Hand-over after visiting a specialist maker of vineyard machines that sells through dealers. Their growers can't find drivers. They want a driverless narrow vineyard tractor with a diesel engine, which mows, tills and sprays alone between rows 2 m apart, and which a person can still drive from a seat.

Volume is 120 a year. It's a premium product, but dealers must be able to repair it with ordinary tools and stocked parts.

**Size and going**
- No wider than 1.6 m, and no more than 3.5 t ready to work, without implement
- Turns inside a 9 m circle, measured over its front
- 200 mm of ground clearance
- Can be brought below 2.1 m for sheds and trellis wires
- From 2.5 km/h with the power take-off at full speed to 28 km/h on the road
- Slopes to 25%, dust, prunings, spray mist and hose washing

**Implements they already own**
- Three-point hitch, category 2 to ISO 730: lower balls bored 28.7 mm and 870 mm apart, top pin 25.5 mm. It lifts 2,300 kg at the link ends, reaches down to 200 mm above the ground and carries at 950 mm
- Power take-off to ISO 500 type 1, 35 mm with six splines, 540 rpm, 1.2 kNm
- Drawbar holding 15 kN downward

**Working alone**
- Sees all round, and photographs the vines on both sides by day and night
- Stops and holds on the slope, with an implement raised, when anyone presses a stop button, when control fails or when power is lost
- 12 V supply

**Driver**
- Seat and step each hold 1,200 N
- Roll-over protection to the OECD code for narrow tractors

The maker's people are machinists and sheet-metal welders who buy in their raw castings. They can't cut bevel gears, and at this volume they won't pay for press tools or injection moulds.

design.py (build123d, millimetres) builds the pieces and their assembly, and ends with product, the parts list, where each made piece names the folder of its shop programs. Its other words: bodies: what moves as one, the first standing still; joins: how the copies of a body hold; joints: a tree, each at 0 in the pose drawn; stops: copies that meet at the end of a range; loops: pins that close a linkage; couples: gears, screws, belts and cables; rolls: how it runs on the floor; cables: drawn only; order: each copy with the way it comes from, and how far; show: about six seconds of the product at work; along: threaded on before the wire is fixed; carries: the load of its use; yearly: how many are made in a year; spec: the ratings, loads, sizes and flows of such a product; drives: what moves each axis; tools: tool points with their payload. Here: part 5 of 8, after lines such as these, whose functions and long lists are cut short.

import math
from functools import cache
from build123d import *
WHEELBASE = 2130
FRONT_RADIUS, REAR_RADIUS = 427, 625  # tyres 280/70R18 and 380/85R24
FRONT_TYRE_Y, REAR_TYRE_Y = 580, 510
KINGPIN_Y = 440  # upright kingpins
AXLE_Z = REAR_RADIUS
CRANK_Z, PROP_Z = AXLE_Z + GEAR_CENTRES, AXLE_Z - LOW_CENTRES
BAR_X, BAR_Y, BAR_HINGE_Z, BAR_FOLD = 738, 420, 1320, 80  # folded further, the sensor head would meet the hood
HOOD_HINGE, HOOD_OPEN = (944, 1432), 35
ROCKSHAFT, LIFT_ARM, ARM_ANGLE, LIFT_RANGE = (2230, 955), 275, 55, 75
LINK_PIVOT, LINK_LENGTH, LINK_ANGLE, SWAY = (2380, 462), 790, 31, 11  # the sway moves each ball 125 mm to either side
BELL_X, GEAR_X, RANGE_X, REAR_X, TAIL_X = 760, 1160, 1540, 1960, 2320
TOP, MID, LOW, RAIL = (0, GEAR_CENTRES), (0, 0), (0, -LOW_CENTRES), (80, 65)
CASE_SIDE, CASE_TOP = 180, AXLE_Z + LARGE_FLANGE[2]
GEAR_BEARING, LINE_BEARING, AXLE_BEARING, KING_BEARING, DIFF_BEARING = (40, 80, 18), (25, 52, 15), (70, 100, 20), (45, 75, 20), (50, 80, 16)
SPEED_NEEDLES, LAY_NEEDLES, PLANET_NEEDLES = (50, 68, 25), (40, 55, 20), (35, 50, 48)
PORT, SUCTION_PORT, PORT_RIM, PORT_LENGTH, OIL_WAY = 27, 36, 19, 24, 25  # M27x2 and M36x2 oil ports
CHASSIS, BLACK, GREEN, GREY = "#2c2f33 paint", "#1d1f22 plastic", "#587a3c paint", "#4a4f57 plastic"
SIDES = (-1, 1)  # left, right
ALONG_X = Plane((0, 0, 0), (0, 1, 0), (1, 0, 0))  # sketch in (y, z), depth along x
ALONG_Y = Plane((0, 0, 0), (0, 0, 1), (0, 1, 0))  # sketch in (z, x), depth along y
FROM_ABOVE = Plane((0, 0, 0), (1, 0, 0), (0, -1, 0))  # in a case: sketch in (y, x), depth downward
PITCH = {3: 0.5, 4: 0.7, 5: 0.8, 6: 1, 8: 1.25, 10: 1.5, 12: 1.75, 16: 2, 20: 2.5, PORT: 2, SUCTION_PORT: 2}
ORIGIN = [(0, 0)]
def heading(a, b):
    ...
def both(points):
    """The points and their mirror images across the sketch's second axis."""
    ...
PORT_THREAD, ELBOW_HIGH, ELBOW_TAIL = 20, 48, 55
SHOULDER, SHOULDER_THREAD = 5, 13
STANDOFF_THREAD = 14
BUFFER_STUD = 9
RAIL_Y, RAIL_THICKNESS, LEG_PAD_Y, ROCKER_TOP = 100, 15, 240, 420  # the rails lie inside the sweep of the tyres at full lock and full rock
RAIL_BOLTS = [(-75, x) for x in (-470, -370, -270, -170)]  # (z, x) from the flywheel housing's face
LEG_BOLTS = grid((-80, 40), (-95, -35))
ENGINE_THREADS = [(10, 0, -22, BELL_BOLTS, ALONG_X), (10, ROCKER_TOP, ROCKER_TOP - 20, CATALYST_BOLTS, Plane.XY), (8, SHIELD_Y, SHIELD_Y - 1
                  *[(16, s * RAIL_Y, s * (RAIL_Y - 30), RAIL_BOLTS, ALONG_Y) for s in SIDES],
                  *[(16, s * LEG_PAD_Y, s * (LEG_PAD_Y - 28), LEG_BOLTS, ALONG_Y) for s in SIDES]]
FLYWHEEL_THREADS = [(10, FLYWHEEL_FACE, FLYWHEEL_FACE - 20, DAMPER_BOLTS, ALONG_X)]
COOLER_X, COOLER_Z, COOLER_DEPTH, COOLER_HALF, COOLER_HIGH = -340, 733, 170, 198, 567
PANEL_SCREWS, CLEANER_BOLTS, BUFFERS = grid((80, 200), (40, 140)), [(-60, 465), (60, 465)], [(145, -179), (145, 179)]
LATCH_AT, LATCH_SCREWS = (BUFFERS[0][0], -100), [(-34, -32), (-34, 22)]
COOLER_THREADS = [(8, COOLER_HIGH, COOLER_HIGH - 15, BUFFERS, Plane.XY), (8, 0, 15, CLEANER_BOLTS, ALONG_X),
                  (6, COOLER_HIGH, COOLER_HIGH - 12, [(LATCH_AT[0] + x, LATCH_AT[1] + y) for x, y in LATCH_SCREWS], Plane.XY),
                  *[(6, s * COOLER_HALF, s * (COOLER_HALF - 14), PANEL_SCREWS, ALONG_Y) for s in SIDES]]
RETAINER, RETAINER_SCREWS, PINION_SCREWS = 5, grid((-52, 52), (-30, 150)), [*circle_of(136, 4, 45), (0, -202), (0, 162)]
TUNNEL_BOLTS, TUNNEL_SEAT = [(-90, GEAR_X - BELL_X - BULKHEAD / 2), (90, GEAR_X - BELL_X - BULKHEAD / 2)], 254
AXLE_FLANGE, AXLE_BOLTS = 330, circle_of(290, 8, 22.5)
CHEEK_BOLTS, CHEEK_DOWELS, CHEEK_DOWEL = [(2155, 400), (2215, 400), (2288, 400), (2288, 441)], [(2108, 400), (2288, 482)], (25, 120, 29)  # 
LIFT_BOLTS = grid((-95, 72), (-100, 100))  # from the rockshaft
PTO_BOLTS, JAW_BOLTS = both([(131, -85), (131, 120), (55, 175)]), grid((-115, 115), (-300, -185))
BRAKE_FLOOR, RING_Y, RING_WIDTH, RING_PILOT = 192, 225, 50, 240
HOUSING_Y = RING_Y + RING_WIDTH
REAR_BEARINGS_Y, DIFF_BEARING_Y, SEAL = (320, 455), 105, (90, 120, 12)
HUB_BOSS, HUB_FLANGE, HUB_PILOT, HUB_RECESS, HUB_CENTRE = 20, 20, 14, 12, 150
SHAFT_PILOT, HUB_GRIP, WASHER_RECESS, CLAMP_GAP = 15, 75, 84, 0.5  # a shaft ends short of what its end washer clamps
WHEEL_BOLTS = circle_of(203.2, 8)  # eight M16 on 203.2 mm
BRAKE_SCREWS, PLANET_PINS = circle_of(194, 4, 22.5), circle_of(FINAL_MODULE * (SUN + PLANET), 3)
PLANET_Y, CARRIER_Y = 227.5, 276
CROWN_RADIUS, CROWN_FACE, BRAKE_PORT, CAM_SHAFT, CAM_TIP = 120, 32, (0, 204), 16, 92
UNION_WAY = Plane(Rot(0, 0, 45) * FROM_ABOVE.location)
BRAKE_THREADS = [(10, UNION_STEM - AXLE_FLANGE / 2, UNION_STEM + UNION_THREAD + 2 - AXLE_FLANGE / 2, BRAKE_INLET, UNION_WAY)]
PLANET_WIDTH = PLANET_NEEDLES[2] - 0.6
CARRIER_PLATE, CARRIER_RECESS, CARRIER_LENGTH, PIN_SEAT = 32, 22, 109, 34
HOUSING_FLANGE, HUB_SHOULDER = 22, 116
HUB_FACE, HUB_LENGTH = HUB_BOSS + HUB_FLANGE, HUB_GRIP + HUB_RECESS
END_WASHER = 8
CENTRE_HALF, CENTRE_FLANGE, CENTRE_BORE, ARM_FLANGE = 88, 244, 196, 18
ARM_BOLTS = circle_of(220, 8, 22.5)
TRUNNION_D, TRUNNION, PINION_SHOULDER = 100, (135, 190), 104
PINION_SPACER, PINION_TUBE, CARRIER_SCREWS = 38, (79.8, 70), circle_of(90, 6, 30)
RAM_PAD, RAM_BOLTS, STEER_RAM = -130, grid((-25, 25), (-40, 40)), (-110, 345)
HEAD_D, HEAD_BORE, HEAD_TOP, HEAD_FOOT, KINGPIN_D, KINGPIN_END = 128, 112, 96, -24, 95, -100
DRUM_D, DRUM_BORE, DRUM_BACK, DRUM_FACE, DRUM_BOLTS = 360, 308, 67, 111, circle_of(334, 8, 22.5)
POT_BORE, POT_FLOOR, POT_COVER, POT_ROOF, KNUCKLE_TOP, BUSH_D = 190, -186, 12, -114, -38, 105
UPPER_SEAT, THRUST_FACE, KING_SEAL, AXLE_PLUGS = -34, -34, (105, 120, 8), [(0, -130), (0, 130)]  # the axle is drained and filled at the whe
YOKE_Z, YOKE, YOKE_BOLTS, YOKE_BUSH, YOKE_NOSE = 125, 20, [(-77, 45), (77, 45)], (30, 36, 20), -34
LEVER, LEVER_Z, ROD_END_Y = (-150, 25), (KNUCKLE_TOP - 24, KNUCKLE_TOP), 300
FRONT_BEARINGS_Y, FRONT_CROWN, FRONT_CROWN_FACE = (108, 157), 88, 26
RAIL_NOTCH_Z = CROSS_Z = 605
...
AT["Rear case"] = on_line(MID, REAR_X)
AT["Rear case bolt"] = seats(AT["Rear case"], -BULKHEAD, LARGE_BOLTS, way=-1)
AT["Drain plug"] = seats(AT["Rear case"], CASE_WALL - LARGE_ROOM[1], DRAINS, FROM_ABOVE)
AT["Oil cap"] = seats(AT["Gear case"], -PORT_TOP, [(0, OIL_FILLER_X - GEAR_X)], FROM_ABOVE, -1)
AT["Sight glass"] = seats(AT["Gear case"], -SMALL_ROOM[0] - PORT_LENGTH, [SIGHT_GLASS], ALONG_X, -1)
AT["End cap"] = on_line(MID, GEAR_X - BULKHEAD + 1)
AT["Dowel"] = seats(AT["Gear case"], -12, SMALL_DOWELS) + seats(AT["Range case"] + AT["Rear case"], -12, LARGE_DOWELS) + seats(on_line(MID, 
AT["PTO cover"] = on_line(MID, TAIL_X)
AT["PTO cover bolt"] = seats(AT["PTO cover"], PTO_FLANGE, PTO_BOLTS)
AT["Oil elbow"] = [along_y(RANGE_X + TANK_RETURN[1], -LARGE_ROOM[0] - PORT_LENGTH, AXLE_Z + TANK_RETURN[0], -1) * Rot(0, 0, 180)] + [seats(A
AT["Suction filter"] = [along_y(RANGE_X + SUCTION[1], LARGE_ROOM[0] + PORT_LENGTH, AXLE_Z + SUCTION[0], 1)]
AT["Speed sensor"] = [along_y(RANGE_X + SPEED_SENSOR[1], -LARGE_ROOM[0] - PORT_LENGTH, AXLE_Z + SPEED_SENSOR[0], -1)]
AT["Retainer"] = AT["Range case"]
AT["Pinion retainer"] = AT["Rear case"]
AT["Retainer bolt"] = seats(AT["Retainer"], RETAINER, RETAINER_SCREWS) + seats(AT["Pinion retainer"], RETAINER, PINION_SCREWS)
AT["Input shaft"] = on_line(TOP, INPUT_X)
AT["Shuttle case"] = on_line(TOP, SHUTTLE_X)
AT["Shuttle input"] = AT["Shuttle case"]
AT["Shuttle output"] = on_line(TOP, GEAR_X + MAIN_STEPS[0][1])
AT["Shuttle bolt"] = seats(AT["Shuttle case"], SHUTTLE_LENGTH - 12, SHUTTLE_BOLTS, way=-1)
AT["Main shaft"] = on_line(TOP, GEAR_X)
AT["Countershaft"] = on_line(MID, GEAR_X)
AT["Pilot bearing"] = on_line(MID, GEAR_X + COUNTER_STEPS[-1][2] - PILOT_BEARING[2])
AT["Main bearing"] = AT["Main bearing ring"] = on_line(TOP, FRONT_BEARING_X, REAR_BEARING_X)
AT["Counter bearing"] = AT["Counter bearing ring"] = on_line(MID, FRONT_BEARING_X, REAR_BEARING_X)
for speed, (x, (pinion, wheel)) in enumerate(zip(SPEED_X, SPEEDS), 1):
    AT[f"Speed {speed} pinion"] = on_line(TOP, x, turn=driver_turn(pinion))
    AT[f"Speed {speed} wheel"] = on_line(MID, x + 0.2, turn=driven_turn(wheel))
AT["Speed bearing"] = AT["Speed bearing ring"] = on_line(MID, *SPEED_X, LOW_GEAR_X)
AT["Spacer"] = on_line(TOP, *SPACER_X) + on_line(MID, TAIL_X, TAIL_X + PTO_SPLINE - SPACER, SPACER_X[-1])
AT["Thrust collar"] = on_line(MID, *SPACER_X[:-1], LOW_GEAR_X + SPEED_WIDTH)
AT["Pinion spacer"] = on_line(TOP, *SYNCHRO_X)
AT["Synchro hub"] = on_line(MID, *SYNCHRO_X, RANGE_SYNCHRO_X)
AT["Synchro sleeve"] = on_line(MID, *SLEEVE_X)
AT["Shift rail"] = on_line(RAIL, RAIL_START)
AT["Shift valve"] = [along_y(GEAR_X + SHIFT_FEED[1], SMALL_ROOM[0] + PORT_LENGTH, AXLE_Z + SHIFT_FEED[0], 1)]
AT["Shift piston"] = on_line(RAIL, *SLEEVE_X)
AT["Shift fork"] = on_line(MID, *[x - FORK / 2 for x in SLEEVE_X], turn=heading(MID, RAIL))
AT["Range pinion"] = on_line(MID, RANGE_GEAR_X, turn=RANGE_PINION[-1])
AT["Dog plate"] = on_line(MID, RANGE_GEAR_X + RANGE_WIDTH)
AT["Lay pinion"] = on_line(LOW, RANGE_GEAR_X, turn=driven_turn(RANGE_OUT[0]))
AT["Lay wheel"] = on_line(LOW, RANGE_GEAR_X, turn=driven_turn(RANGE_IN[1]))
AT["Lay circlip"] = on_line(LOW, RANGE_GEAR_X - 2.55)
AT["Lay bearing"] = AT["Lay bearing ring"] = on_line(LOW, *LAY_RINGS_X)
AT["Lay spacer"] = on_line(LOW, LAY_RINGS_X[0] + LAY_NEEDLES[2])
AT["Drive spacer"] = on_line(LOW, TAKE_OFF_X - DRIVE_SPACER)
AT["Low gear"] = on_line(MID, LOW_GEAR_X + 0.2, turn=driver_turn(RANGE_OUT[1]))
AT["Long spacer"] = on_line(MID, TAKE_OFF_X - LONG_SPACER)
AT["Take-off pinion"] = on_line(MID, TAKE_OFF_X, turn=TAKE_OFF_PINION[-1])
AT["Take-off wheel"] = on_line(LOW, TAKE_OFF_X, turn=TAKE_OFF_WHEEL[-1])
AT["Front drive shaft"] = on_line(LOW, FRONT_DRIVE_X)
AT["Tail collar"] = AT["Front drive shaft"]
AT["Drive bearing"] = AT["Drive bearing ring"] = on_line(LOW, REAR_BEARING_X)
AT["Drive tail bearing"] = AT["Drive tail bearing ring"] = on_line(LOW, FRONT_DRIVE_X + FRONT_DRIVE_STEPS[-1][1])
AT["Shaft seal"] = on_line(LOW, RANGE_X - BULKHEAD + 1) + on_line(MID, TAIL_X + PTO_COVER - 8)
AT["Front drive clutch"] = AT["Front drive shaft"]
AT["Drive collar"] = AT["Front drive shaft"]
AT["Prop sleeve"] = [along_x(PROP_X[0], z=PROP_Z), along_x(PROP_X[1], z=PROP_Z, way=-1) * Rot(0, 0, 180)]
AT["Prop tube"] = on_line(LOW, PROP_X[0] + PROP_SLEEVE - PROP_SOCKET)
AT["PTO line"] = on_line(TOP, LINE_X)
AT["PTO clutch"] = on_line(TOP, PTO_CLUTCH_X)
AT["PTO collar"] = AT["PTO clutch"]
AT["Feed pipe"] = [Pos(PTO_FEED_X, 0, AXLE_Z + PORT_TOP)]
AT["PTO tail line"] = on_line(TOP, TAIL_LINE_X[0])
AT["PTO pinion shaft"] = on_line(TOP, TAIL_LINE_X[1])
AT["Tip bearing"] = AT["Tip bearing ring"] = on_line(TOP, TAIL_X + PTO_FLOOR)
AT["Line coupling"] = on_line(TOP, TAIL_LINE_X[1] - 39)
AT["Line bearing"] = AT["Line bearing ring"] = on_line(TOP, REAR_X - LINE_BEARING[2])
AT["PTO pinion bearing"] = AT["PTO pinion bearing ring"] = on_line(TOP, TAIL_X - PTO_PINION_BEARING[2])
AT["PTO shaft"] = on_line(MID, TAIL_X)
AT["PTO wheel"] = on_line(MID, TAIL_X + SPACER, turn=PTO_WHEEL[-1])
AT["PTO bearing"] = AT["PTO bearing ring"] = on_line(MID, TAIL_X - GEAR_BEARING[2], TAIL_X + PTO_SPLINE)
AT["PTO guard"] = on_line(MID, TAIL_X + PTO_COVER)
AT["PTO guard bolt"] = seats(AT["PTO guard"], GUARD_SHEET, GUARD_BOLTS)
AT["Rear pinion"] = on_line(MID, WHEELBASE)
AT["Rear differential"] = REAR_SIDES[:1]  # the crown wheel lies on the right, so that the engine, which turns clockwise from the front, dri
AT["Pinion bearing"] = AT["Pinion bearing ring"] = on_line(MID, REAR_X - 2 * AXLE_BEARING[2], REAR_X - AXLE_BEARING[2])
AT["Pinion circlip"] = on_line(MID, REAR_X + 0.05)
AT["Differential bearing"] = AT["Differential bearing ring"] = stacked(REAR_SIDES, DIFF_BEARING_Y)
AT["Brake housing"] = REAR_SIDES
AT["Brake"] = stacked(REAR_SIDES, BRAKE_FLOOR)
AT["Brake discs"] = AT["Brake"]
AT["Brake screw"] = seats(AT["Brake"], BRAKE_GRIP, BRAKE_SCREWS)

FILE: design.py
AT["Brake union"] = seats(REAR_SIDES, -AXLE_FLANGE / 2, [BRAKE_PORT], UNION_WAY, -1)
AT["Brake cam"] = [Pos(WHEELBASE, side * BRAKE_PORT[1], AXLE_Z + AXLE_FLANGE / 2) * Rot(0, 0, 180) for side in SIDES]
AT["Sun shaft"] = REAR_SIDES
AT["Ring gear"] = stacked(REAR_SIDES, RING_Y)
AT["Planet carrier"] = stacked(REAR_SIDES, CARRIER_Y)
AT["Planet pin"] = [carrier * Pos(*at) * Rot(0, 0, heading((0, 0), at)) for carrier in AT["Planet carrier"] for at in PLANET_PINS]
AT["Planet"] = stacked(AT["Planet pin"], -PLANET_WIDTH - 0.3)
AT["Planet bearing"] = AT["Planet bearing ring"] = stacked(AT["Planet pin"], -PLANET_NEEDLES[2])
AT["Axle housing"] = REAR_SIDES
AT["Axle bolt"] = seats(REAR_SIDES, HOUSING_Y + HOUSING_FLANGE, AXLE_BOLTS)
AT["Rear axle shaft"] = REAR_SIDES
AT["Carrier washer"] = seats(AT["Planet carrier"], CARRIER_RECESS, way=-1)
AT["Carrier bolt"] = stacked(AT["Carrier washer"], END_WASHER)
AT["Rear wheel bearing"] = AT["Rear wheel bearing ring"] = stacked(REAR_SIDES, REAR_BEARINGS_Y[1])
AT["Carrier bearing"] = AT["Carrier bearing ring"] = stacked(REAR_SIDES, REAR_BEARINGS_Y[0])
AT["Rear hub"] = stacked(REAR_SIDES, REAR_BEARINGS_Y[1] + AXLE_BEARING[2])
AT["Rear hub seal"] = stacked(AT["Rear hub"], 3)
AT["Rear hub washer"] = stacked(AT["Rear hub"], HUB_GRIP)
AT["Rear hub bolt"] = stacked(AT["Rear hub washer"], END_WASHER)

# front axle
AT["Centre housing"] = [Pos(0, 0, PROP_Z)]
AT["Front pinion"] = on_line(LOW, 0)

AT["Front differential"] = HALF_SHAFTS[1:]
AT["Front pinion bearing"] = AT["Front pinion bearing ring"] = on_line(LOW, PINION_SHOULDER, PINION_SHOULDER + GEAR_BEARING[2] + PINION_SPACER)
AT["Bearing spacer"] = on_line(LOW, PINION_SHOULDER + GEAR_BEARING[2]) + stacked(HALF_SHAFTS, KINGPIN_Y + HALF_SHAFT_SEAT - PINION_SPACER)
AT["Seal carrier"] = on_line(LOW, TRUNNION[1])
AT["Carrier screw"] = seats(AT["Seal carrier"], RETAINER, CARRIER_SCREWS)
AT["Front pinion seal"] = stacked(AT["Seal carrier"], RETAINER - 9)
AT["Front differential bearing"] = AT["Front differential bearing ring"] = stacked(HALF_SHAFTS, CENTRE_HALF - 8)
AT["Axle arm"] = KINGPINS
AT["Arm bolt"] = seats(HALF_SHAFTS, CENTRE_HALF + ARM_FLANGE, ARM_BOLTS)
AT["Kingpin case"] = KINGPINS
AT["Kingpin case bolt"] = seats(HALF_SHAFTS, KINGPIN_Y + ARM_END - END_PLATE, END_BOLTS, way=-1)
AT["Upper pinion"] = HALF_SHAFTS
AT["Half shaft bearing"] = AT["Half shaft bearing ring"] = stacked(HALF_SHAFTS, KINGPIN_Y + HALF_SHAFT_SEAT)
AT["Upper wheel"] = KINGPINS
AT["Kingpin shaft"] = KINGPINS
AT["Kingpin bearing"] = AT["Kingpin bearing ring"] = stacked(KINGPINS, KINGPIN_END, UPPER_SEAT)
AT["Lower pinion"] = KINGPINS
AT["Gear washer"] = [king * Pos(0, 0, end) * Rot(90 - 90 * side, 0, 0) for king in KINGPINS for side, end in zip(SIDES, KING_ENDS)]
AT["Gear bolt"] = stacked(AT["Gear washer"], KING_WASHER[2])
AT["Lower wheel"] = STUBS
AT["Left knuckle"] = KINGPINS[:1]
AT["Right knuckle"] = KINGPINS[1:]
AT["Kingpin bush"] = KINGPINS
AT["Kingpin seal"] = stacked(KINGPINS, THRUST_FACE + 0.5)
AT["Kingpin cap"] = KINGPINS
AT["Kingpin yoke"] = stacked(KINGPINS, YOKE_Z)
AT["Yoke bush"] = AT["Kingpin yoke"]
AT["Yoke bolt"] = seats(AT["Kingpin yoke"], YOKE, YOKE_BOLTS)
AT["Angle sensor"] = stacked(AT["Kingpin yoke"][:1], YOKE)
AT["Sensor screw"] = seats(AT["Angle sensor"], 4, SENSOR_SCREWS)
AT["Pot cover"] = stacked(KINGPINS, POT_FLOOR)
AT["Knuckle cover"] = STUBS
AT["Knuckle bolt"] = seats(STUBS, DRUM_FACE + 14, DRUM_BOLTS)
AT["Axle drain plug"] = seats(STUBS, DRUM_FACE + 14, AXLE_PLUGS[:1])
AT["Axle breather"] = seats(STUBS, DRUM_FACE + 14, AXLE_PLUGS[1:])
AT["Stub axle"] = STUBS
AT["Stub washer"] = seats(STUBS, CROWN_HUB_Y, way=-1)
AT["Stub bolt"] = stacked(AT["Stub washer"], END_WASHER)
AT["Front wheel bearing"] = AT["Front wheel bearing ring"] = stacked(STUBS, FRONT_BEARINGS_Y[1])
AT["Crown bearing"] = AT["Crown bearing ring"] = stacked(STUBS, FRONT_BEARINGS_Y[0])
AT["Front hub"] = stacked(STUBS, FRONT_BEARINGS_Y[1] + AXLE_BEARING[2])
AT["Front hub seal"] = stacked(AT["Front hub"], 3)
AT["Front hub washer"] = stacked(AT["Front hub"], HUB_GRIP)
AT["Front hub bolt"] = stacked(AT["Front hub washer"], END_WASHER)
AT["Pivot block"] = [along_x(way * PIVOT_FACE, z=PROP_Z, way=way) for way in SIDES]
AT["Pivot bush"] = [block_ * Rot(0, 0, 90) for block_ in AT["Pivot block"]]
AT["Grease nipple"] = seats(AT["Kingpin yoke"], -YOKE_NOSE, [(0, YOKE / 2)], FROM_ABOVE) + seats(AT["Pivot block"], PIVOT_SIDE, [(0, PIVOT_WIDTH / 2)], ALONG_X)
AT["Pivot bolt"] = [Pos(way * PIVOT_X, y, CROSS_Z + CROSS_PLATE) for way in SIDES for y, _ in PIVOT_BOLTS]
AT["Steering barrel"] = [Pos(STEER_RAM[0], 0, STEER_RAM[1])]
AT["Steering rod"] = AT["Steering barrel"]
AT["Barrel bolt"] = seats(AT["Centre housing"], RAM_PAD - 14, RAM_BOLTS, way=-1)
AT["Tie rod"] = [Pos(*a, TIE_Z) * Rot(0, 0, heading(a, b)) for a, b in zip(INNER_JOINTS, OUTER_JOINTS)]
AT["Steering pin"] = [Pos(*at, TIE_Z + ROD_EYE + 0.3) for at in INNER_JOINTS] + [Pos(*at, FRONT_RADIUS + LEVER_Z[1]) for at in OUTER_JOINTS]
AT["Steering clip"] = clips(AT["Steering pin"], STEER_GRIP)

# wheels
AT["Rear disc"] = stacked(AT["Rear hub"], HUB_FACE)
AT["Disc rib"] = stacked(AT["Rear disc"], WHEEL_PLATE)
AT["Rear wheel bolt"] = seats(AT["Rear disc"], WHEEL_PLATE, WHEEL_BOLTS)
AT["Lug ring"] = stacked(AT["Rear disc"], -WHEEL_PLATE)
AT["Rim bolt"] = seats(AT["Rear disc"], WHEEL_PLATE, RIM_BOLTS)
AT["Rim nut"] = seats(AT["Lug ring"], 0, RIM_BOLTS, way=-1)
AT["Rear rim"] = [place for ring in AT["Lug ring"] for place in (ring * Rot(180, 0, 0), ring * Pos(0, 0, WHEEL_PLATE))]
AT["Rear tyre"] = [along_y(WHEELBASE, side * REAR_TYRE_Y, AXLE_Z, 1) for side in SIDES]
AT["Front disc"] = stacked(AT["Front hub"], HUB_FACE)
AT["Front wheel bolt"] = seats(AT["Front disc"], FRONT_RIM_SHEET, WHEEL_BOLTS)
AT["Front rim"] = seats(AT["Front disc"], 0, way=-1)
AT["Tyre valve"] = seats(AT["Rear rim"], 0, plane=REAR_VALVE) + seats(AT["Front disc"], 0, plane=FRONT_VALVE)
AT["Front tyre"] = [along_y(0, side * FRONT_TYRE_Y, FRONT_RADIUS, 1) for side in SIDES]
AT["Hub cap"] = stacked([hub for pair in zip(AT["Rear hub"], AT["Front hub"]) for hub in pair], HUB_FACE + HUB_PILOT)

# hitch
LINK_FRAME = Pos(LINK_PIVOT[0], 0, LINK_PIVOT[1]) * Rot(0, -LINK_ANGLE, 0)
AT["Rockshaft housing"] = [Pos(ROCKSHAFT[0], 0, CASE_TOP)]
AT["Lift bolt"] = seats(AT["Rockshaft housing"], LIFT_BASE, LIFT_BOLTS)
AT["Rockshaft"] = [side_view(ROCKSHAFT, 0, ARM_ANGLE)]
AT["Rock bush"] = plates(ROCKSHAFT, ROCK_HALF - ROCK_SEAL[2] - ROCK_BUSH[2], ROCK_BUSH[2])
AT["Rock seal"] = plates(ROCKSHAFT, ROCK_HALF - ROCK_SEAL[2], ROCK_SEAL[2])
AT["Rock collar"] = plates(ROCKSHAFT, ROCK_NECK, ARM_Y - ROCK_NECK)
AT["Lift arm"] = plates(ROCKSHAFT, ARM_Y, HITCH_PLATE, ARM_ANGLE)
AT["Arm washer"] = [along_y(ROCKSHAFT[0], side * (ARM_Y + HITCH_PLATE), ROCKSHAFT[1], side) for side in SIDES]
AT["Arm washer bolt"] = stacked(AT["Arm washer"], END_WASHER)
AT["Hitch cheek"] = [plates(LINK_PIVOT, CASE_SIDE + y, HITCH_PLATE, sides=[side])[0] for side in SIDES for y in (0, HITCH_PLATE + FORK_GAP)]
AT["Cheek spacer"] = [along_y(x, side * (CASE_SIDE + HITCH_PLATE), z, side) for side in SIDES for x, z in CHEEK_BOLTS]
AT["Cheek bolt"] = [along_y(x, side * (CASE_SIDE + CHEEK_GRIP), z, side) for side in SIDES for x, z in CHEEK_BOLTS]
AT["Cheek dowel"] = [along_y(x, side * (CASE_SIDE - CHEEK_DOWEL[2]), z, side) for side in SIDES for x, z in CHEEK_DOWELS]
AT["Link swivel"] = plates(LINK_PIVOT, LINK_Y - LINK_BAR[0] / 2, LINK_BAR[0], LINK_ANGLE)
AT["Lower link"] = [LINK_FRAME * Pos(0, side * LINK_Y) * Rot(90 - 90 * side, 0, 0) for side in SIDES]
AT["Link ear"] = [plates(ROD_FOOT, LINK_Y + y, EAR_PLATE, LINK_ANGLE, [side])[0] for side in SIDES for y in (-LINK_BAR[0] / 2 - EAR_PLATE, LINK_BAR[0] / 2)]
AT["Link lug"] = [link * Pos(STABILISER_AT, STABILISER_END[1] - LINK_Y, -LUG_PLATE / 2) for link in AT["Lower link"]]
AT["Ball end"] = [link * Pos(LINK_LENGTH, BALL_Y - LINK_Y) for link in AT["Lower link"]]
AT["Lift rod"] = [side_view(ROD_HEAD, side * LINK_Y, heading(ROD_HEAD, ROD_FOOT)) for side in SIDES]
AT["Rod clevis"] = AT["Lift rod"]
AT["Rod ball"] = [side_view(ROD_FOOT, side * LINK_Y) for side in SIDES]
AT["Stabiliser"] = [LINK_FRAME * Pos(0, side * ANCHOR_Y) * Rot(90 - 90 * side, 0, 0) for side in SIDES]
AT["Stabiliser rod"] = AT["Stabiliser"]
AT["Stabiliser ball"] = [side_view(LINK_PIVOT, side * ANCHOR_Y) for side in SIDES]
AT["Lift barrel"] = [side_view(RAM_FOOT, side * LINK_Y, heading(RAM_FOOT, RAM_HEAD)) for side in SIDES]
AT["Lift piston"] = AT["Lift barrel"]
AT["Cheek pin"] = [along_y(x, side * (CASE_SIDE + CHEEK_GRIP), z, side) for side in SIDES for x, z in (LINK_PIVOT, RAM_FOOT)]
AT["Clevis pin"] = [along_y(x, side * (LINK_Y + HITCH_GRIP / 2), z, side) for side in SIDES for x, z in (RAM_HEAD, ROD_HEAD)]
AT["Cheek clip"] = clips(AT["Cheek pin"], CHEEK_GRIP)
AT["Clevis clip"] = clips(AT["Clevis pin"], HITCH_GRIP)
AT["Foot pin"] = [along_y(ROD_FOOT[0], side * (LINK_Y + FOOT_GRIP / 2), ROD_FOOT[1], side) for side in SIDES]
AT["Foot clip"] = clips(AT["Foot pin"], FOOT_GRIP)
AT["Swivel pin"] = [LINK_FRAME * Pos(SWAY_AT, side * LINK_Y, SWIVEL_HALF) for side in SIDES]
AT["Swivel clip"] = clips(AT["Swivel pin"], 2 * SWIVEL_HALF)
AT["Stabiliser pin"] = [place for side in SIDES for place in (along_y(LINK_PIVOT[0], side * (ANCHOR_Y + STABILISER_GRIP / 2), LINK_PIVOT[1], side),
                                                         LINK_FRAME * Pos(STABILISER_AT, side * STABILISER_END[1], STABILISER_GRIP / 2))]
AT["Stabiliser clip"] = clips(AT["Stabiliser pin"], STABILISER_GRIP)
AT["Bracket base"] = [along_x(TAIL_X, z=CASE_TOP)]
AT["Bracket bolt"] = seats(AT["Bracket base"], BRACKET_PLATE, BRACKET_BOLTS)
AT["Bracket side"] = plates(TOP_PIVOT, TOP_GRIP / 2 - BRACKET_PLATE, BRACKET_PLATE)
AT["Link stop"] = [side_view(TOP_PIVOT, TOP_GRIP / 2 - BRACKET_PLATE, angle) * Pos(far, way * (TOP_SHANK + TOP_STOP[1]) / 2) for angle, far, way in ((TOP_ANGLE, TOP_STOW, 1), (TOP_LOW, 50, -1))]
AT["Top link"] = [side_view(TOP_PIVOT, 0, TOP_ANGLE)]
AT["Top pin"] = [side_view(TOP_PIVOT, -TOP_GRIP / 2)]
AT["Top clip"] = clips(AT["Top pin"], TOP_GRIP)
AT["Stow pin"] = [side_view(STOW_PIN, -TOP_GRIP / 2)]
AT["Jaw base"] = [along_x(TAIL_X, z=DRAWBAR_Z)]
AT["Jaw bolt"] = seats(on_line(MID, TAIL_X), JAW_BASE, JAW_BOLTS)
AT["Drawbar"] = [Pos(*DRAWBAR_PIN, DRAWBAR_Z)]
AT["Jaw plate"] = stacked(AT["Drawbar"], -BRACKET_PLATE, DRAWBAR_PLATE + HITCH_PLAY)
AT["Jaw web"] = plates((JAW_ROOT, DRAWBAR_Z), JAW_HALF, BRACKET_PLATE)
AT["Anchor lug"] = plates((JAW_ROOT, DRAWBAR_Z), ANCHOR_Y + ANCHOR_BALL / 2, EAR_PLATE)
AT["Drawbar pin"] = stacked(AT["Drawbar"], JAW_GRIP - BRACKET_PLATE)
AT["Drawbar clip"] = clips(AT["Drawbar pin"], JAW_GRIP)

# front frame and ballast
AT["Frame rail"] = plates((0, DECK_Z), RAIL_Y, RAIL_THICKNESS)
AT["Rail bolt"] = [along_y(BELL_X + x, side * (RAIL_Y + RAIL_THICKNESS), CRANK_Z + z, side) for side in SIDES for z, x in RAIL_BOLTS]
AT["Cross plate"] = [Pos(way * PIVOT_X, 0, CROSS_Z) for way in SIDES]
AT["Front deck"] = [Pos(BATTERY_X, 0, DECK_Z)]
AT["Cooler deck"] = [Pos(COOLER_X, 0, RAIL_TOP)]
AT["Front plate"] = [along_x(FRAME_FRONT - FRONT_PLATE, z=DECK_Z)]
AT["Hook shelf"] = [side_view((FRAME_FRONT - FRONT_PLATE - HOOK_SHELF[0] / 2, HOOK_Z + HOOK_SHELF[1]), HOOK_HALF)]
AT["Hook bar"] = [side_view((HOOK_X, HOOK_Z + HOOK_BAR[1] / 2), HOOK_HALF)]
AT["Weight"] = [side_view(WEIGHT_ROD, (k - (WEIGHTS - 1) / 2) * WEIGHT_WIDTH) for k in range(WEIGHTS)]
AT["Weight rod"] = [side_view(WEIGHT_ROD, -WEIGHT_ROD_LENGTH / 2)]
AT["Weight washer"] = [along_y(WEIGHT_ROD[0], side * WEIGHTS * WEIGHT_WIDTH / 2, WEIGHT_ROD[1], side) for side in SIDES]
AT["Weight nut"] = stacked(AT["Weight washer"], WASHER[2])
AT["Guard cheek"] = plates((GUARD_X, GUARD_Z), CARRIER_HALF, GUARD_PLATE)
AT["Guard tube"] = [side_view((GUARD_X, GUARD_Z + GUARD_TUBE[1] / 2), GUARD_LENGTH / 2)]
AT["Guard bolt"] = [along_y(FRAME_FRONT - FRONT_PLATE / 2, side * (CARRIER_HALF + GUARD_PLATE), z, side) for side in SIDES for z in GUARD_BOLTS_Z]
AT["Side panel"] = plates((COOLER_X, COOLER_Z), COOLER_HALF, PANEL_SHEET)
AT["Panel screw"] = [along_y(COOLER_X + x, side * (COOLER_HALF + PANEL_SHEET), COOLER_Z + z, side) for side in SIDES for z, x in PANEL_SCREWS]

# platform
AT["Floor"] = [along_x(FLOOR_X, z=FLOOR_Z)]
AT["Tunnel bolt"] = [Pos(BELL_X + x, y, TUNNEL_Z + FLOOR) for y, x in TUNNEL_BOLTS]
AT["Firewall"] = [along_x(FLOOR_X - FIREWALL, z=FLOOR_Z)]
AT["Pedestal"] = [Pos(FLOOR_X, 0, TUNNEL_Z + FLOOR)]
AT["Seat deck"] = [Pos(FLOOR_END, 0, SEAT_DECK_Z)]
AT["Deck beam"] = [side_view((DECK_REAR - 2 - DECK_BEAM[0] / 2, SEAT_DECK_Z - DECK_BEAM[1] / 2), BEAM_LENGTH / 2)]
AT["Deck bolt"] = seats([Pos(ROCKSHAFT[0], 0, SEAT_DECK_Z)], SHEET, DECK_BOLTS)
AT["Fender wall"] = plates((WHEELBASE, AXLE_Z), WALL_Y, FENDER_WALL)
AT["Fender"] = plates((WHEELBASE, AXLE_Z), WALL_Y + FENDER_WALL, FENDER_WIDTH)
AT["Fender bead"] = [side_view((WHEELBASE, AXLE_Z), side * (WALL_Y + FENDER_WIDTH)) for side in SIDES]
AT["Fender bolt"] = [along_y(x, side * (WALL_Y + FENDER_WALL), z, side) for side in SIDES for x, z in FENDER_BOLTS]
AT["Fender nut"] = seats(AT["Fender bolt"], -FENDER_WALL - SHEET, way=-1)
AT["Tail lamp"] = [fender * Pos(0, 0, FENDER_WIDTH / 2) * Rot(0, 0, TAIL_LAMP_ANGLE) for fender in AT["Fender"]]
AT["Tail lamp screw"] = seats(AT["Tail lamp"], FENDER_RADIUS - 0.03, plane=ALONG_X, way=-1)
AT["Rear shelf"] = [along_x(SHELF_X, z=SHELF_Z)]
AT["Shelf bolt"] = [along_y(x, side * (WALL_Y + FENDER_WALL), z, side) for side in SIDES for x, z in SHELF_BOLTS]
AT["Shelf nut"] = seats(AT["Shelf bolt"], -FENDER_WALL - SHEET, way=-1)
AT["Step"] = [side_view((STEP_X, STEP_Z), -FLOOR_HALF)]
AT["Step bolt"] = [side_view(at, -FLOOR_HALF - STEP_SHEET) for at in STEP_BOLTS]
AT["Step nut"] = seats(AT["Step bolt"], -STEP_SHEET - FLOOR, way=-1)
AT["Fuel tank"] = [Pos(TANK_X, side * TANK_Y, FLOOR_Z - FLOOR) for side in SIDES]
AT["Filler"] = seats(AT["Fuel tank"], 0, [FILLER])
AT["Tank outlet"] = seats(AT["Fuel tank"], -TANK[0] / 2, [(0, -OUTLET_DROP)], ALONG_X, -1)
AT["Tank strap"] = [along_x(x, side * TANK_Y, FLOOR_Z - FLOOR) for side in SIDES for x in STRAPS_X]
AT["Strap bolt"] = seats(AT["Tank strap"], STRAP[1], [(y, 0) for y in STRAP_BOLTS], FROM_ABOVE)
AT["Column bracket"] = [PLATFORM]
AT["Column bracket bolt"] = seats([along_x(FLOOR_X, z=0)], BRACKET_SHEET, COLUMN_BRACKET_BOLTS)
AT["Column bracket nut"] = seats(AT["Column bracket bolt"], -BRACKET_SHEET - FIREWALL, way=-1)
AT["Steering unit"] = stacked([COLUMN], -PLASTIC_WALL)
AT["Unit bolt"] = seats(AT["Steering unit"], -STEERING_UNIT - BRACKET_SHEET, UNIT_BOLTS, way=-1)
AT["Dash standoff"] = seats([along_x(FLOOR_X, z=0)], 0, DASH_SCREWS)
AT["Console"] = [PLATFORM]
AT["Display"] = [along_x(FLOOR_X + DASH_X, z=DISPLAY_Z)]
AT["Dash screw"] = stacked(AT["Dash standoff"], DASH_X + 4)
AT["Steering column"] = [COLUMN]
AT["Column shaft"] = [COLUMN]
AT["Column screw"] = seats([COLUMN], 8, COLUMN_BOLTS)
AT["Steering wheel"] = stacked([COLUMN], HUB_SEAT)
AT["Seat"] = [Pos(SEAT_X, 0, DECK_TOP_Z)]
AT["Seat bolt"] = seats(AT["Seat"], -SHEET, SEAT_BOLTS, way=-1)
AT["Belt reel"] = [along_y(SEAT_X + BELT_ANCHOR[1], BELT_Y, DECK_TOP_Z + BELT_ANCHOR[0], 1)]
AT["Belt buckle"] = [along_y(SEAT_X + BELT_ANCHOR[1], -BELT_Y, DECK_TOP_Z + BELT_ANCHOR[0], -1)]
AT["Belt bolt"] = stacked(AT["Belt buckle"] + AT["Belt reel"], 4)
AT["Pedal"] = [Pos(PEDAL_X, y, FLOOR_Z) for y in PEDALS_Y[::3]]  # clutch and throttle
AT["Brake pedal"] = [Pos(PEDAL_X, y, FLOOR_Z) for y in PEDALS_Y[1:3]]
AT["Pedal screw"] = seats(AT["Pedal"] + AT["Brake pedal"], 6, PEDAL_SCREWS)
AT["Lever box"] = [Pos(*LEVER_BOX, FLOOR_Z)]
AT["Lever screw"] = seats(AT["Lever box"], 6, LEVER_BOLTS)
AT["Knob"] = seats(AT["Lever box"], LEVER_THREADS[0][1], LEVERS)

# hood and nose
AT["Hood"] = [FROM_HINGE.inverse()]
AT["Screen"] = [Pos(0, side * (hood_side(SCREEN_ORIGIN[1]) - PLASTIC_WALL - SCREEN_SHEET - 0.1), SCREEN_ORIGIN[1]) * Rot(side * HOOD_FLARE, 0, 0)
    * plates((SCREEN_ORIGIN[0], 0), 0, SCREEN_SHEET, sides=[side])[0] for side in SIDES]
AT["Hood frame"] = [HOOD_TOP.location]
AT["Clinch nut"] = seats(AT["Hood frame"], -PLASTIC_WALL - SHEET, COVER_SCREWS, way=-1)
AT["Hood standoff"] = seats(AT["Hood frame"], 0, COVER_SCREWS)
AT["Hood cover"] = AT["Hood frame"]
AT["Cover plate"] = stacked(AT["Hood frame"], COVER_TOP)
AT["Cover screw"] = seats(AT["Cover plate"], PANEL_SHEET, COVER_SCREWS)
AT["Hinge lug"] = plates(HOOD_HINGE, HINGE_Y - HINGE_LUG, HINGE_LUG) + plates(STRUT_FOOT, FRAME_HALF - HINGE_LUG, HINGE_LUG, sides=[-1])
AT["Hinge screw"] = [along_y(HOOD_HINGE[0], side * HINGE_Y, HOOD_HINGE[1], side) for side in SIDES]
AT["Strut barrel"] = [side_view(STRUT_HEAD, -FRAME_HALF - 0.5, heading(STRUT_HEAD, STRUT_FOOT))]
AT["Strut rod"] = AT["Strut barrel"]
AT["Strut screw"] = [side_view(at, -FRAME_HALF) for at in (STRUT_FOOT, STRUT_HEAD)]
AT["Strut nut"] = seats(AT["Strut screw"][1:], -SHEET, way=-1)
AT["Hood buffer"] = seats(AT["Cooling pack"], COOLER_HIGH, BUFFERS)

AT["Latch case"] = seats(AT["Cooling pack"], COOLER_HIGH, [LATCH_AT])
AT["Latch bolt"] = AT["Latch case"]
AT["Latch screw"] = seats(AT["Latch case"], 4, LATCH_SCREWS)
AT["Latch pull"] = [along_x(FLOOR_X, *LATCH_PULL)]
AT["Nose"] = [Pos(NOSE_X, 0, DECK_TOP)]
AT["Left headlamp"] = AT["Nose"]
AT["Right headlamp"] = AT["Nose"]
AT["Nose block"] = AT["Nose"]
AT["Nose bolt"] = seats([Pos(0, 0, DECK_TOP)], 12, NOSE_BOLTS)

# roll bar
AT["Foot plate"] = plates((BELL_X, CRANK_Z), LEG_PAD_Y, FOOT_PLATE)
AT["Leg bolt"] = [along_y(BELL_X + x, side * (LEG_PAD_Y + FOOT_PLATE), CRANK_Z + z, side) for side in SIDES for z, x in LEG_BOLTS]
AT["Outrigger"] = plates((BAR_X, OUTRIGGER_Z), LEG_PAD_Y + FOOT_PLATE, OUTRIGGER)
AT["Post"] = [Pos(BAR_X, side * BAR_Y, POST_FOOT) for side in SIDES]
AT["Locker pad"] = [along_y(BAR_X, side * POST_OUT, LOCKER_Z, side) for side in SIDES]
AT["Bottle pad"] = [along_x(BAR_X + HOOP[0] / 2, -BAR_Y, BOTTLE_Z + BOTTLE_SCREWS[0][1])]
AT["Inner cheek"] = plates(BAR_HOLES[0], POST_IN - CHEEK, CHEEK)
AT["Outer cheek"] = plates(BAR_HOLES[0], CHEEK_FACE - CHEEK, CHEEK)
AT["Stop plate"] = [Pos(BAR_X - (HOOP[0] + CHEEK) / 2, side * BAR_Y, POST_TOP) for side in SIDES]
AT["Stay"] = [Pos(STAY_FOOT[0], side * (POST_OUT + STAY[1] / 2), STAY_FOOT[1]) * Rot(0, 90 - STAY_ANGLE, 0) for side in SIDES]
AT["Control plate"] = plates(CONTROL_BOX, CONTROL_Y - CONTROL_PLATE, CONTROL_PLATE)
AT["Hoop"] = [Pos(BAR_X, 0, BAR_HINGE_Z)]
AT["Bar sleeve"] = [along_y(x, side * BAR_Y, z, side) for side in SIDES for x, z in BAR_HOLES]
AT["Bar lug"] = plates(BAR_STRUT_HEAD, BAR_STRUT_Y, BAR_LUG)
AT["Bar strut barrel"] = [side_view(BAR_STRUT_HEAD, side * (BAR_STRUT_Y - 0.5), heading(BAR_STRUT_HEAD, BAR_STRUT_FOOT)) * Rot(90 - 90 * side, 0, 0) for side in SIDES]
AT["Bar strut rod"] = AT["Bar strut barrel"]
AT["Bar strut screw"] = [along_y(x, side * BAR_STRUT_Y, z, -side) for side in SIDES for x, z in (BAR_STRUT_FOOT, BAR_STRUT_HEAD)]
AT["Hinge bolt"] = [along_y(BAR_X, side * CHEEK_FACE, BAR_HINGE_Z, side) for side in SIDES]
AT["Hinge nut"] = seats(AT["Hinge bolt"], -BAR_GRIP, way=-1)
AT["Lock pin"] = [along_y(BAR_X, side * CHEEK_FACE, LOCK_Z, side) for side in SIDES]
AT["Tool box"] = stacked(AT["Locker pad"][:1], SCREW_PAD)
AT["Urea tank"] = stacked(AT["Locker pad"][1:], SCREW_PAD)
AT["Locker bolt"] = seats(AT["Locker pad"], SCREW_PAD + 5, PAD_SCREWS)
AT["Bottle bracket"] = [Pos(BAR_X + SCREW_PAD, -BAR_Y, BOTTLE_Z)]
AT["Bottle screw"] = seats(AT["Bottle bracket"], HOOP[0] / 2 + 3, BOTTLE_SCREWS, ALONG_X)
AT["Band screw"] = seats(AT["Bottle bracket"], BOTTLE_AT[1] - 8, BAND_SCREW, ALONG_Y, -1)
AT["Extinguisher"] = [AT["Bottle bracket"][0] * Pos(*BOTTLE_AT)]

# sensor head
AT["Head post"] = seats([HEAD], 0, both(HEAD_POSTS))
AT["Head half"] = [HEAD * Rot(0, 0, 180), HEAD]
AT["Head screw"] = seats(AT["Head half"], 0, HEAD_POSTS, way=-1)
AT["Head lid"] = stacked([HEAD], HEAD_HIGH)
AT["Lid screw"] = seats(AT["Head lid"], LID, both(HEAD_POSTS))
AT["Head camera"] = [half * place for half in AT["Head half"] for place in CAMERAS]
AT["Camera screw"] = seats(AT["Head camera"], 0, window_screws(CAMERA_WINDOW), way=-1)
AT["Lamp bar"] = [half * place for half in AT["Head half"] for place in LAMP_BARS]
AT["Lamp screw"] = seats(AT["Lamp bar"], 0, window_screws(LAMP_WINDOW), way=-1)
AT["Camera hub"] = seats(AT["Head half"], HEAD_SHEET, [HUB_AT])
AT["Camera hub screw"] = seats(AT["Camera hub"], -HEAD_SHEET, HUB_SCREWS, way=-1)
AT["Lidar"] = seats(AT["Head half"][:1], 0, [LOWER_LIDAR], way=-1) + seats(AT["Head lid"], LID, [UPPER_LIDAR])
AT["Lidar screw"] = seats(AT["Lidar"][:1], -HEAD_SHEET, LIDAR_SCREWS, way=-1) + seats(AT["Lidar"][1:], -LID, LIDAR_SCREWS, way=-1)
AT["Dome"] = seats(AT["Head lid"], LID, DOMES)
AT["Whip"] = seats(AT["Head lid"], LID, [WHIP])
AT["Antenna screw"] = seats(AT["Dome"], -LID, LIDAR_SCREWS, way=-1) + seats(AT["Whip"], -LID, way=-1)

# pods
AT["Isolator"] = seats(PODS, -ISOLATOR, POD_MOUNTS)
AT["Pod back"] = PODS
AT["Pod bolt"] = seats(PODS, POD_PLATE, POD_MOUNTS)
AT["Pod half"] = [pod * Rot(0, 0, 180) for pod in PODS]
AT["Left pod roof"] = PODS[:1]
AT["Right pod roof"] = PODS[1:]
AT["Status panel"] = [pod * pod_slant(side).location for side, pod in zip(SIDES, PODS)]
AT["Vent filter"] = [pod * along_x(way * (POD_CORNERS[0][0] - POD_SHEET), 0, (POD_VENTS[0] + POD_VENTS[-1]) / 2, -way) for pod in PODS for way in SIDES]
AT["Pod frame"] = stacked(PODS, POD_DEPTH - POD_PLATE)
AT["Stereo camera"] = PODS
AT["Stereo screw"] = seats(PODS, POD_PLATE + 6, CAMERA_LUGS)
AT["Flash board"] = stacked(PODS, FLASH_Z)
AT["Flash screw"] = seats(AT["Flash board"], BOARD, FLASH_SCREWS)
AT["Pod face"] = stacked(PODS, POD_DEPTH + POD_GASKET[1])
AT["Pod glass"] = stacked(AT["Pod face"], POD_SHEET + POD_GASKET[1])
AT["Pod gasket"] = [place * Pos(0, 0, -sum(POD_GASKET) / 2) for pair in zip(AT["Pod face"], AT["Pod glass"]) for place in pair]
AT["Pod bezel"] = stacked(AT["Pod glass"], POD_GLASS)
AT["Pod screw"] = seats(AT["Pod bezel"], LID, POD_SCREWS)
AT["Mast"] = seats(PODS, -POD_CORNERS[1][1], [(0, MAST_AT)], FROM_ABOVE, -1)
AT["Mast seat"] = seats(PODS, POD_SHEET - POD_CORNERS[1][1], plane=FROM_ABOVE)
AT["Mast bolt"] = seats(AT["Mast"], -POD_SHEET - MAST_SEAT, way=-1)
AT["Antenna"] = stacked(AT["Mast"], MAST_LENGTH)

# electrics and valves
AT["Enclosure"] = CONTROL_BOXES[:1]
AT["Safety board"] = stacked(AT["Enclosure"], BOARD_Z)
AT["Board screw"] = seats(AT["Safety board"], BOARD, BOARD_SCREWS)
AT["Enclosure lid"] = stacked(AT["Enclosure"], ENCLOSURE[2])
AT["Enclosure screw"] = seats(AT["Enclosure lid"], 4, LID_SCREWS)
AT["Fuse box"] = CONTROL_BOXES[1:]
AT["Box screw"] = seats(CONTROL_BOXES, 4, CONTROL_SCREWS)
AT["Stop box"] = [along_y(STOP_BOX[0], side * CHEEK_FACE, STOP_BOX[1], side) for side in SIDES]
AT["Stop button"] = seats(AT["Stop box"], 0, [(0, 10)])
AT["Stop screw"] = seats(AT["Stop box"], 4, STOP_SCREWS)
AT["Computer"] = [Pos(COMPUTER_X, 0, SHELF_Z)]
AT["Hitch valve"] = [Pos(HITCH_VALVE_X, 0, SHELF_Z)]
AT["Shelf unit bolt"] = seats(AT["Computer"], 6, COMPUTER_BOLTS) + seats(AT["Hitch valve"], 6, HITCH_VALVE_BOLTS)
AT["Shelf unit nut"] = seats(AT["Shelf unit bolt"], -6 - SHEET, way=-1)
AT["Beacon"] = [Pos(BEACON[0], side * BEACON[1], SHELF_Z) for side in SIDES]
AT["Marker"] = [Pos(MARKER[0], side * MARKER[1], SHELF_Z) for side in SIDES]
AT["Lamp bolt"] = seats(AT["Beacon"] + AT["Marker"], -SHEET, way=-1)
AT["Loom grommet"] = [along_x(FLOOR_X - FIREWALL, *at) for at in LOOM_HOLES]
AT["Pedal grommet"] = [along_x(FLOOR_X - FIREWALL, *at) for at in PEDAL_HOLES]
AT["Lever grommet"] = [along_x(FLOOR_END, *LEVER_HOLE)]
AT["Shelf grommet"] = [Pos(*at, SHELF_Z - SHEET) for at in SHELF_CABLES]
AT["Head grommet"] = seats(AT["Head half"], 0, [HEAD_CABLE])
AT["Pod grommet"] = seats(PODS, 0, POD_CABLES)
AT["Valve block"] = [along_x(FLOOR_X - FIREWALL, VALVE_BOLTS[0][0] + 50, VALVE_BOLTS[0][1], -1)]
AT["Valve bolt"] = seats([along_x(FLOOR_X, z=0)], 0, VALVE_BOLTS)
AT["Junction"] = [along_x(FLOOR_X - FIREWALL, *JUNCTION, -1)]
AT["Junction screw"] = seats(AT["Junction"], 4, JUNCTION_SCREWS)
AT["Brake actuator"] = [Pos(*BRAKE_BOLTS[0], SEAT_DECK_Z)]
AT["Actuator bolt"] = [Pos(*at, DECK_TOP_Z) for at in BRAKE_BOLTS]

# fasteners that are alike are one piece in the parts list, whatever they hold
ALIKE = {
    "Bolt M8x16": ["Cooler bolt", "Shield bolt", "Retainer bolt", "PTO guard bolt", "Seat bolt", "Lamp bolt", "Actuator bolt"],
    "Bolt M8x20": ["Cleaner bolt", "Battery bolt", "Step bolt", "Nose bolt", "Shelf unit bolt", "Valve bolt"],
    "Bolt M10x20": ["Deck bolt", "Fender bolt", "Shelf bolt", "Unit bolt", "Belt bolt"],
    "Bolt M10x25": ["Damper bolt", "Catalyst bolt", "Column bracket bolt"],
    "Bolt M10x30": ["PTO cover bolt", "Shuttle bolt", "Knuckle bolt"],
    "Bolt M10x35": ["Bell bolt", "Arm bolt", "Guard bolt"],
    "Bolt M12x30": ["Barrel bolt", "Bracket bolt"],
    "Bolt M12x40": ["Gear case bolt", "Yoke bolt"],
    "Bolt M16x25": ["Gear bolt", "Front wheel bolt"],
    "Bolt M16x35": ["Carrier bolt", "Rear hub bolt", "Stub bolt", "Front hub bolt", "Arm washer bolt"],
    "Bolt M16x40": ["Rim bolt", "Rail bolt", "Leg bolt"],
    "Bolt M16x45": ["Pivot bolt", "Jaw bolt"],
    "Circlip 20": ["Swivel clip", "Stabiliser clip"],
    "Circlip 25": ["Steering clip", "Cheek clip", "Clevis clip", "Foot clip", "Top clip", "Drawbar clip"],
    "End washer": ["Carrier washer", "Rear hub washer", "Stub washer", "Front hub washer", "Arm washer"],
    "Nut M8": ["Step nut", "Strut nut", "Shelf unit nut"],
    "Nut M10": ["Fender nut", "Shelf nut", "Column bracket nut"],
    "Nut M16": ["Rim nut", "Weight nut", "Hinge nut"],
    "Screw M3x8": ["Camera screw", "Lamp screw", "Flash screw", "Board screw"],
    "Screw M5x10": ["Lidar screw", "Antenna screw"],
    "Screw M6x10": ["Bottle screw", "Box screw", "Junction screw"],
    "Screw M6x12": ["Panel screw", "Tail lamp screw", "Pedal screw", "Lever screw", "Latch screw", "Head screw", "Lid screw", "Stereo screw", "Stop screw"],
    "Screw M6x16": ["Cover screw", "Band screw"],
    "Shoulder screw": ["Hinge screw", "Strut screw", "Bar strut screw"],
}
AT |= {piece: [place for use in uses for place in AT[use]] for piece, uses in ALIKE.items()}
LISTED_AS = {use: (piece, sum(len(AT[other]) for other in uses[:k])) for piece, uses in ALIKE.items() for k, use in enumerate(uses)}


# ---------------------------------------------------------------- made and bought
# Bolts of the spine, axles, hitch and roll bar are class 10.9. Screws in tapped holes get threadlocker, those that end in oil and all plugs and fittings
# thread sealant, and the faces between housings anaerobic flange sealant; none of these is drawn
MILD, STRUCTURAL, ALLOY, GEAR_STEEL = "mild steel S235", "structural steel S355", "alloy steel 42CrMo4", "case-hardening steel 16MnCr5"
IRON, DUCTILE, LIGHT = "cast iron", "ductile iron", "aluminium 5052-H32"
SHUTTLE = "planetary reversing gearbox with two wet clutches, 400 Nm"
REAR_SET, FRONT_SET = "spiral bevel reducer set 10:41 with self-locking differential", "spiral bevel reducer set 10:40 with differential"
UPPER_SET, LOWER_SET = "case-hardened bevel reducer set 10:14, module 7.5", "case-hardened bevel reducer set 15:25, module 12"


def made(folder, material, finish=CHASSIS):
    return {"folder": folder, "material": material, "finish": finish}


def listed(threads, male=False):
    return [{"male": male, "d": size, "pitch": PITCH[size], "from": list(plane.from_local_coords((*spot, mouth))), "to": list(plane.from_local_coords((*spot, end)))}
            for size, mouth, end, at, plane in threads for spot in at]


def bought(name, finish=None, grams=None, threads=(), male=False, **words):
    return {key: value for key, value in {"bought": name, "finish": finish, "grams": grams, "threads": listed(threads, male), **words}.items() if value}


def studded(name, finish, size, stud, length, depth, **words):
    return {**bought(name, finish, **words), "threads": listed([(size, 0, -stud, ORIGIN, Plane.XY)], True) + listed([(size, length, length - depth, ORIGIN, Plane.XY)])}


def circlip(size):
    return bought(f"circlip DIN 471 {int(size)}", "blackened steel", material="spring steel", flexible=True)


def fitting(name, finish, grams, size=PORT, thread=PORT_THREAD):
    return bought(name, finish, grams, [(size, 0, -thread, ORIGIN, Plane.XY)], male=True)


def grommet(size, sheet):
    return bought(f"grommet for a {size} hole in {sheet} sheet", "black rubber", material="rubber EPDM")


def standoff(length, stud):
    return studded(f"hexagon standoff M6x{length}, male and female", "zinc steel", 6, stud, length, STANDOFF_THREAD)


def buffer(diameter, length):
    return studded(f"rubber mount {diameter}x{length}, M8 male and female", "black rubber", 8, BUFFER_STUD, length, BUFFER_STUD, grams=45)


SHOULDER_SCREW = bought("shoulder screw 10x5, M8", "blackened steel", 16, [(8, 0, -SHOULDER_THREAD, ORIGIN, Plane.XY)], male=True)
PIECES = {
    "Engine": bought("diesel engine 3.8 l, 78.8 kW, with starter, 12 V 80 A alternator and pumps", CHASSIS, 290000, ENGINE_THREADS),
    "Crankshaft": bought("diesel engine 3.8 l, 78.8 kW, with starter, 12 V 80 A alternator and pumps", "steel", 62000, FLYWHEEL_THREADS),
    "Damper": bought("torsion damper SAE 11.5", "steel", 8500),
    "Cooling pack": bought("radiator with fan cowl and charge air, oil and fuel coolers", "#2a2c2e paint", 30000, COOLER_THREADS),
    "Air cleaner": bought("dry air cleaner, 6 inch", BLACK, 2400),
    "Battery": bought("starter battery L4 12 V 80 Ah", BLACK, 21000),
    "Catalyst": bought("insulated particulate filter and urea catalyst", "stainless steel", 34000),
    "Tail pipe": made("tail_pipe", "stainless steel 304", "stainless steel"),
    "Pipe bracket": made("pipe_bracket", "stainless steel 304", "stainless steel"),
    "Pipe bolt": bought("ISO4017 M10x16"),
    "Heat shield": made("heat_shield", "stainless steel 304", "stainless steel"),
    "Clutch housing": made("clutch_housing", IRON),
    "Gear case": made("gear_case", IRON),
    "Range case": made("range_case", IRON),
    "Range case bolt": bought("ISO4017 M12x45"),
    "Rear case": made("rear_case", IRON),
    "Rear case bolt": bought("ISO4017 M12x50"),
    "Drain plug": bought("ISO4017 M10x12"),
    "Oil cap": fitting("oil filler cap with breather M27x2", BLACK, 60),
    "Sight glass": fitting("oil sight glass M27x2", "aluminium", 35),
    "End cap": bought("end cap seal 68x8", "black rubber", 35, material="rubber NBR"),
    "Dowel": bought("ISO2338 10x24"),
    "PTO cover": made("pto_cover", IRON),
    "Oil elbow": fitting("adjustable elbow M27x2 with hose tail", "zinc steel", 380),
    "Suction filter": fitting("suction filter head M36x2 with 25 um spin-on cartridge, 100 l/min", BLACK, 2300, SUCTION_PORT),
    "Speed sensor": fitting("two-channel Hall speed and direction sensor 12 V in an M27x2 plug", "zinc steel", 170),
    "Retainer": made("retainer", MILD, "steel"),
    "Pinion retainer": made("pinion_retainer", MILD, "steel"),
    "Input shaft": made("input_shaft", ALLOY, "steel"),
    "Shuttle case": bought(SHUTTLE, "steel", 20000),
    "Shuttle input": bought(SHUTTLE, "steel", 2300),
    "Shuttle output": bought(SHUTTLE, "steel", 400),
    "Main shaft": made("main_shaft", ALLOY, "steel"),
    "Countershaft": made("countershaft", ALLOY, "steel"),
    "Pilot bearing": bought("drawn cup needle bearing HK 1622", "steel", 24),
    "Main bearing": bought("ball bearing 6208", "steel"),
    "Main bearing ring": bought("ball bearing 6208", "steel"),
    "Counter bearing": bought("ball bearing 6208", "steel"),
    "Counter bearing ring": bought("ball bearing 6208", "steel"),
    "Speed 1 pinion": made("speed_1_pinion", GEAR_STEEL, "steel"),
    "Speed 1 wheel": made("speed_1_wheel", GEAR_STEEL, "steel"),
    "Speed 2 pinion": made("speed_2_pinion", GEAR_STEEL, "steel"),
    "Speed 2 wheel": made("speed_2_wheel", GEAR_STEEL, "steel"),
    "Speed 3 pinion": made("speed_3_pinion", GEAR_STEEL, "steel"),
    "Speed 3 wheel": made("speed_3_wheel", GEAR_STEEL, "steel"),
    "Speed 4 pinion": made("speed_4_pinion", GEAR_STEEL, "steel"),
    "Speed 4 wheel": made("speed_4_wheel", GEAR_STEEL, "steel"),
    "Speed 5 pinion": made("speed_5_pinion", GEAR_STEEL, "steel"),
    "Speed 5 wheel": made("speed_5_wheel", GEAR_STEEL, "steel"),
    "Speed 6 pinion": made("speed_6_pinion", GEAR_STEEL, "steel"),
    "Speed 6 wheel": made("speed_6_wheel", GEAR_STEEL, "steel"),
    "Speed bearing": bought("needle bearing NKI 50/25", "steel"),
    "Speed bearing ring": bought("needle bearing NKI 50/25", "steel"),
    "Spacer": made("spacer", MILD, "steel"),
    "Thrust collar": made("thrust_collar", GEAR_STEEL, "steel"),
    "Pinion spacer": made("pinion_spacer", MILD, "steel"),
    "Synchro hub": bought("synchroniser with pin dogs", "steel", 750),
    "Synchro sleeve": bought("synchroniser with pin dogs", "steel", 1100),
    "Shift rail": bought("hydraulic shift rail with four pistons and position sensors", "steel", 1000),
    "Shift valve": fitting("shift valve with eight solenoids and its CAN driver, 12 V 2 A", "aluminium", 2600),
    "Shift piston": bought("hydraulic shift rail with four pistons and position sensors", "steel", 60),
    "Shift fork": made("shift_fork", STRUCTURAL, "steel"),
    "Range pinion": made("range_pinion", GEAR_STEEL, "steel"),
    "Dog plate": made("dog_plate", GEAR_STEEL, "steel"),
    "Lay pinion": made("lay_pinion", GEAR_STEEL, "steel"),
    "Lay wheel": made("lay_wheel", GEAR_STEEL, "steel"),
    "Lay circlip": circlip(75),
    "Lay bearing": bought("needle bearing NKI 40/20", "steel"),
    "Lay bearing ring": bought("needle bearing NKI 40/20", "steel"),
    "Lay spacer": made("lay_spacer", MILD, "steel"),
    "Drive spacer": made("drive_spacer", MILD, "steel"),
    "Low gear": made("low_gear", GEAR_STEEL, "steel"),
    "Long spacer": made("long_spacer", MILD, "steel"),
    "Take-off pinion": made("take_off_pinion", GEAR_STEEL, "steel"),
    "Take-off wheel": made("take_off_wheel", GEAR_STEEL, "steel"),
    "Front drive shaft": made("front_drive_shaft", ALLOY, "steel"),
    "Tail collar": made("tail_collar", MILD, "steel"),
    "Drive bearing": bought("ball bearing 6208", "steel"),
    "Drive bearing ring": bought("ball bearing 6208", "steel"),
    "Drive tail bearing": bought("ball bearing 6205", "steel"),
    "Drive tail bearing ring": bought("ball bearing 6205", "steel"),
    "Shaft seal": bought("shaft seal 40x68x8", "black rubber", 30, material="rubber NBR"),
    "Front drive clutch": bought("front drive clutch, spring applied, with rotary oil feed", "steel", 2400),
    "Drive collar": bought("front drive clutch, spring applied, with rotary oil feed", "aluminium", 320),
    "Prop sleeve": made("prop_sleeve", STRUCTURAL),
    "Prop tube": made("prop_tube", STRUCTURAL),
    "PTO line": made("pto_line", ALLOY, "steel"),
    "PTO clutch": bought("wet multi-plate PTO clutch with brake and rotary oil feed", "steel", 4200),
    "PTO collar": bought("wet multi-plate PTO clutch with brake and rotary oil feed", "aluminium", 120),
    "Feed pipe": fitting("feed pipe 12 with O-ring in an M27x2 plug", "zinc steel", 190),
    "PTO tail line": made("pto_tail_line", ALLOY, "steel"),
    "PTO pinion shaft": made("pto_pinion_shaft", GEAR_STEEL, "steel"),
    "Tip bearing": bought("cylindrical roller bearing NU 204", "steel"),
    "Tip bearing ring": bought("cylindrical roller bearing NU 204", "steel"),
    "Line coupling": bought("splined coupling 25", "steel", 300),
    "Line bearing": bought("cylindrical roller bearing NUP 205", "steel"),
    "Line bearing ring": bought("cylindrical roller bearing NUP 205", "steel"),
    "PTO pinion bearing": bought("cylindrical roller bearing NUP 207", "steel"),
    "PTO pinion bearing ring": bought("cylindrical roller bearing NUP 207", "steel"),
    "PTO shaft": made("pto_shaft", ALLOY, "steel"),
    "PTO wheel": made("pto_wheel", GEAR_STEEL, "steel"),
    "PTO bearing": bought("ball bearing 6208", "steel"),
    "PTO bearing ring": bought("ball bearing 6208", "steel"),
    "PTO guard": made("pto_guard", MILD),
    "Rear pinion": bought(REAR_SET, "steel", 8500),
    "Rear differential": bought(REAR_SET, "steel", 28000),
    "Pinion bearing": bought("taper roller bearing 32914", "steel"),
    "Pinion bearing ring": bought("taper roller bearing 32914", "steel"),
    "Pinion circlip": circlip(70),
    "Differential bearing": bought("taper roller bearing 32914", "steel"),
    "Differential bearing ring": bought("taper roller bearing 32914", "steel"),
    "Brake housing": made("brake_housing", IRON),
    "Brake": bought("wet disc brake 170 with piston and ball ramp", "steel", 5200, BRAKE_THREADS),
    "Brake discs": bought("wet disc brake 170 with piston and ball ramp", "steel", 1500),
    "Brake screw": bought("ISO4762 M8x30"),
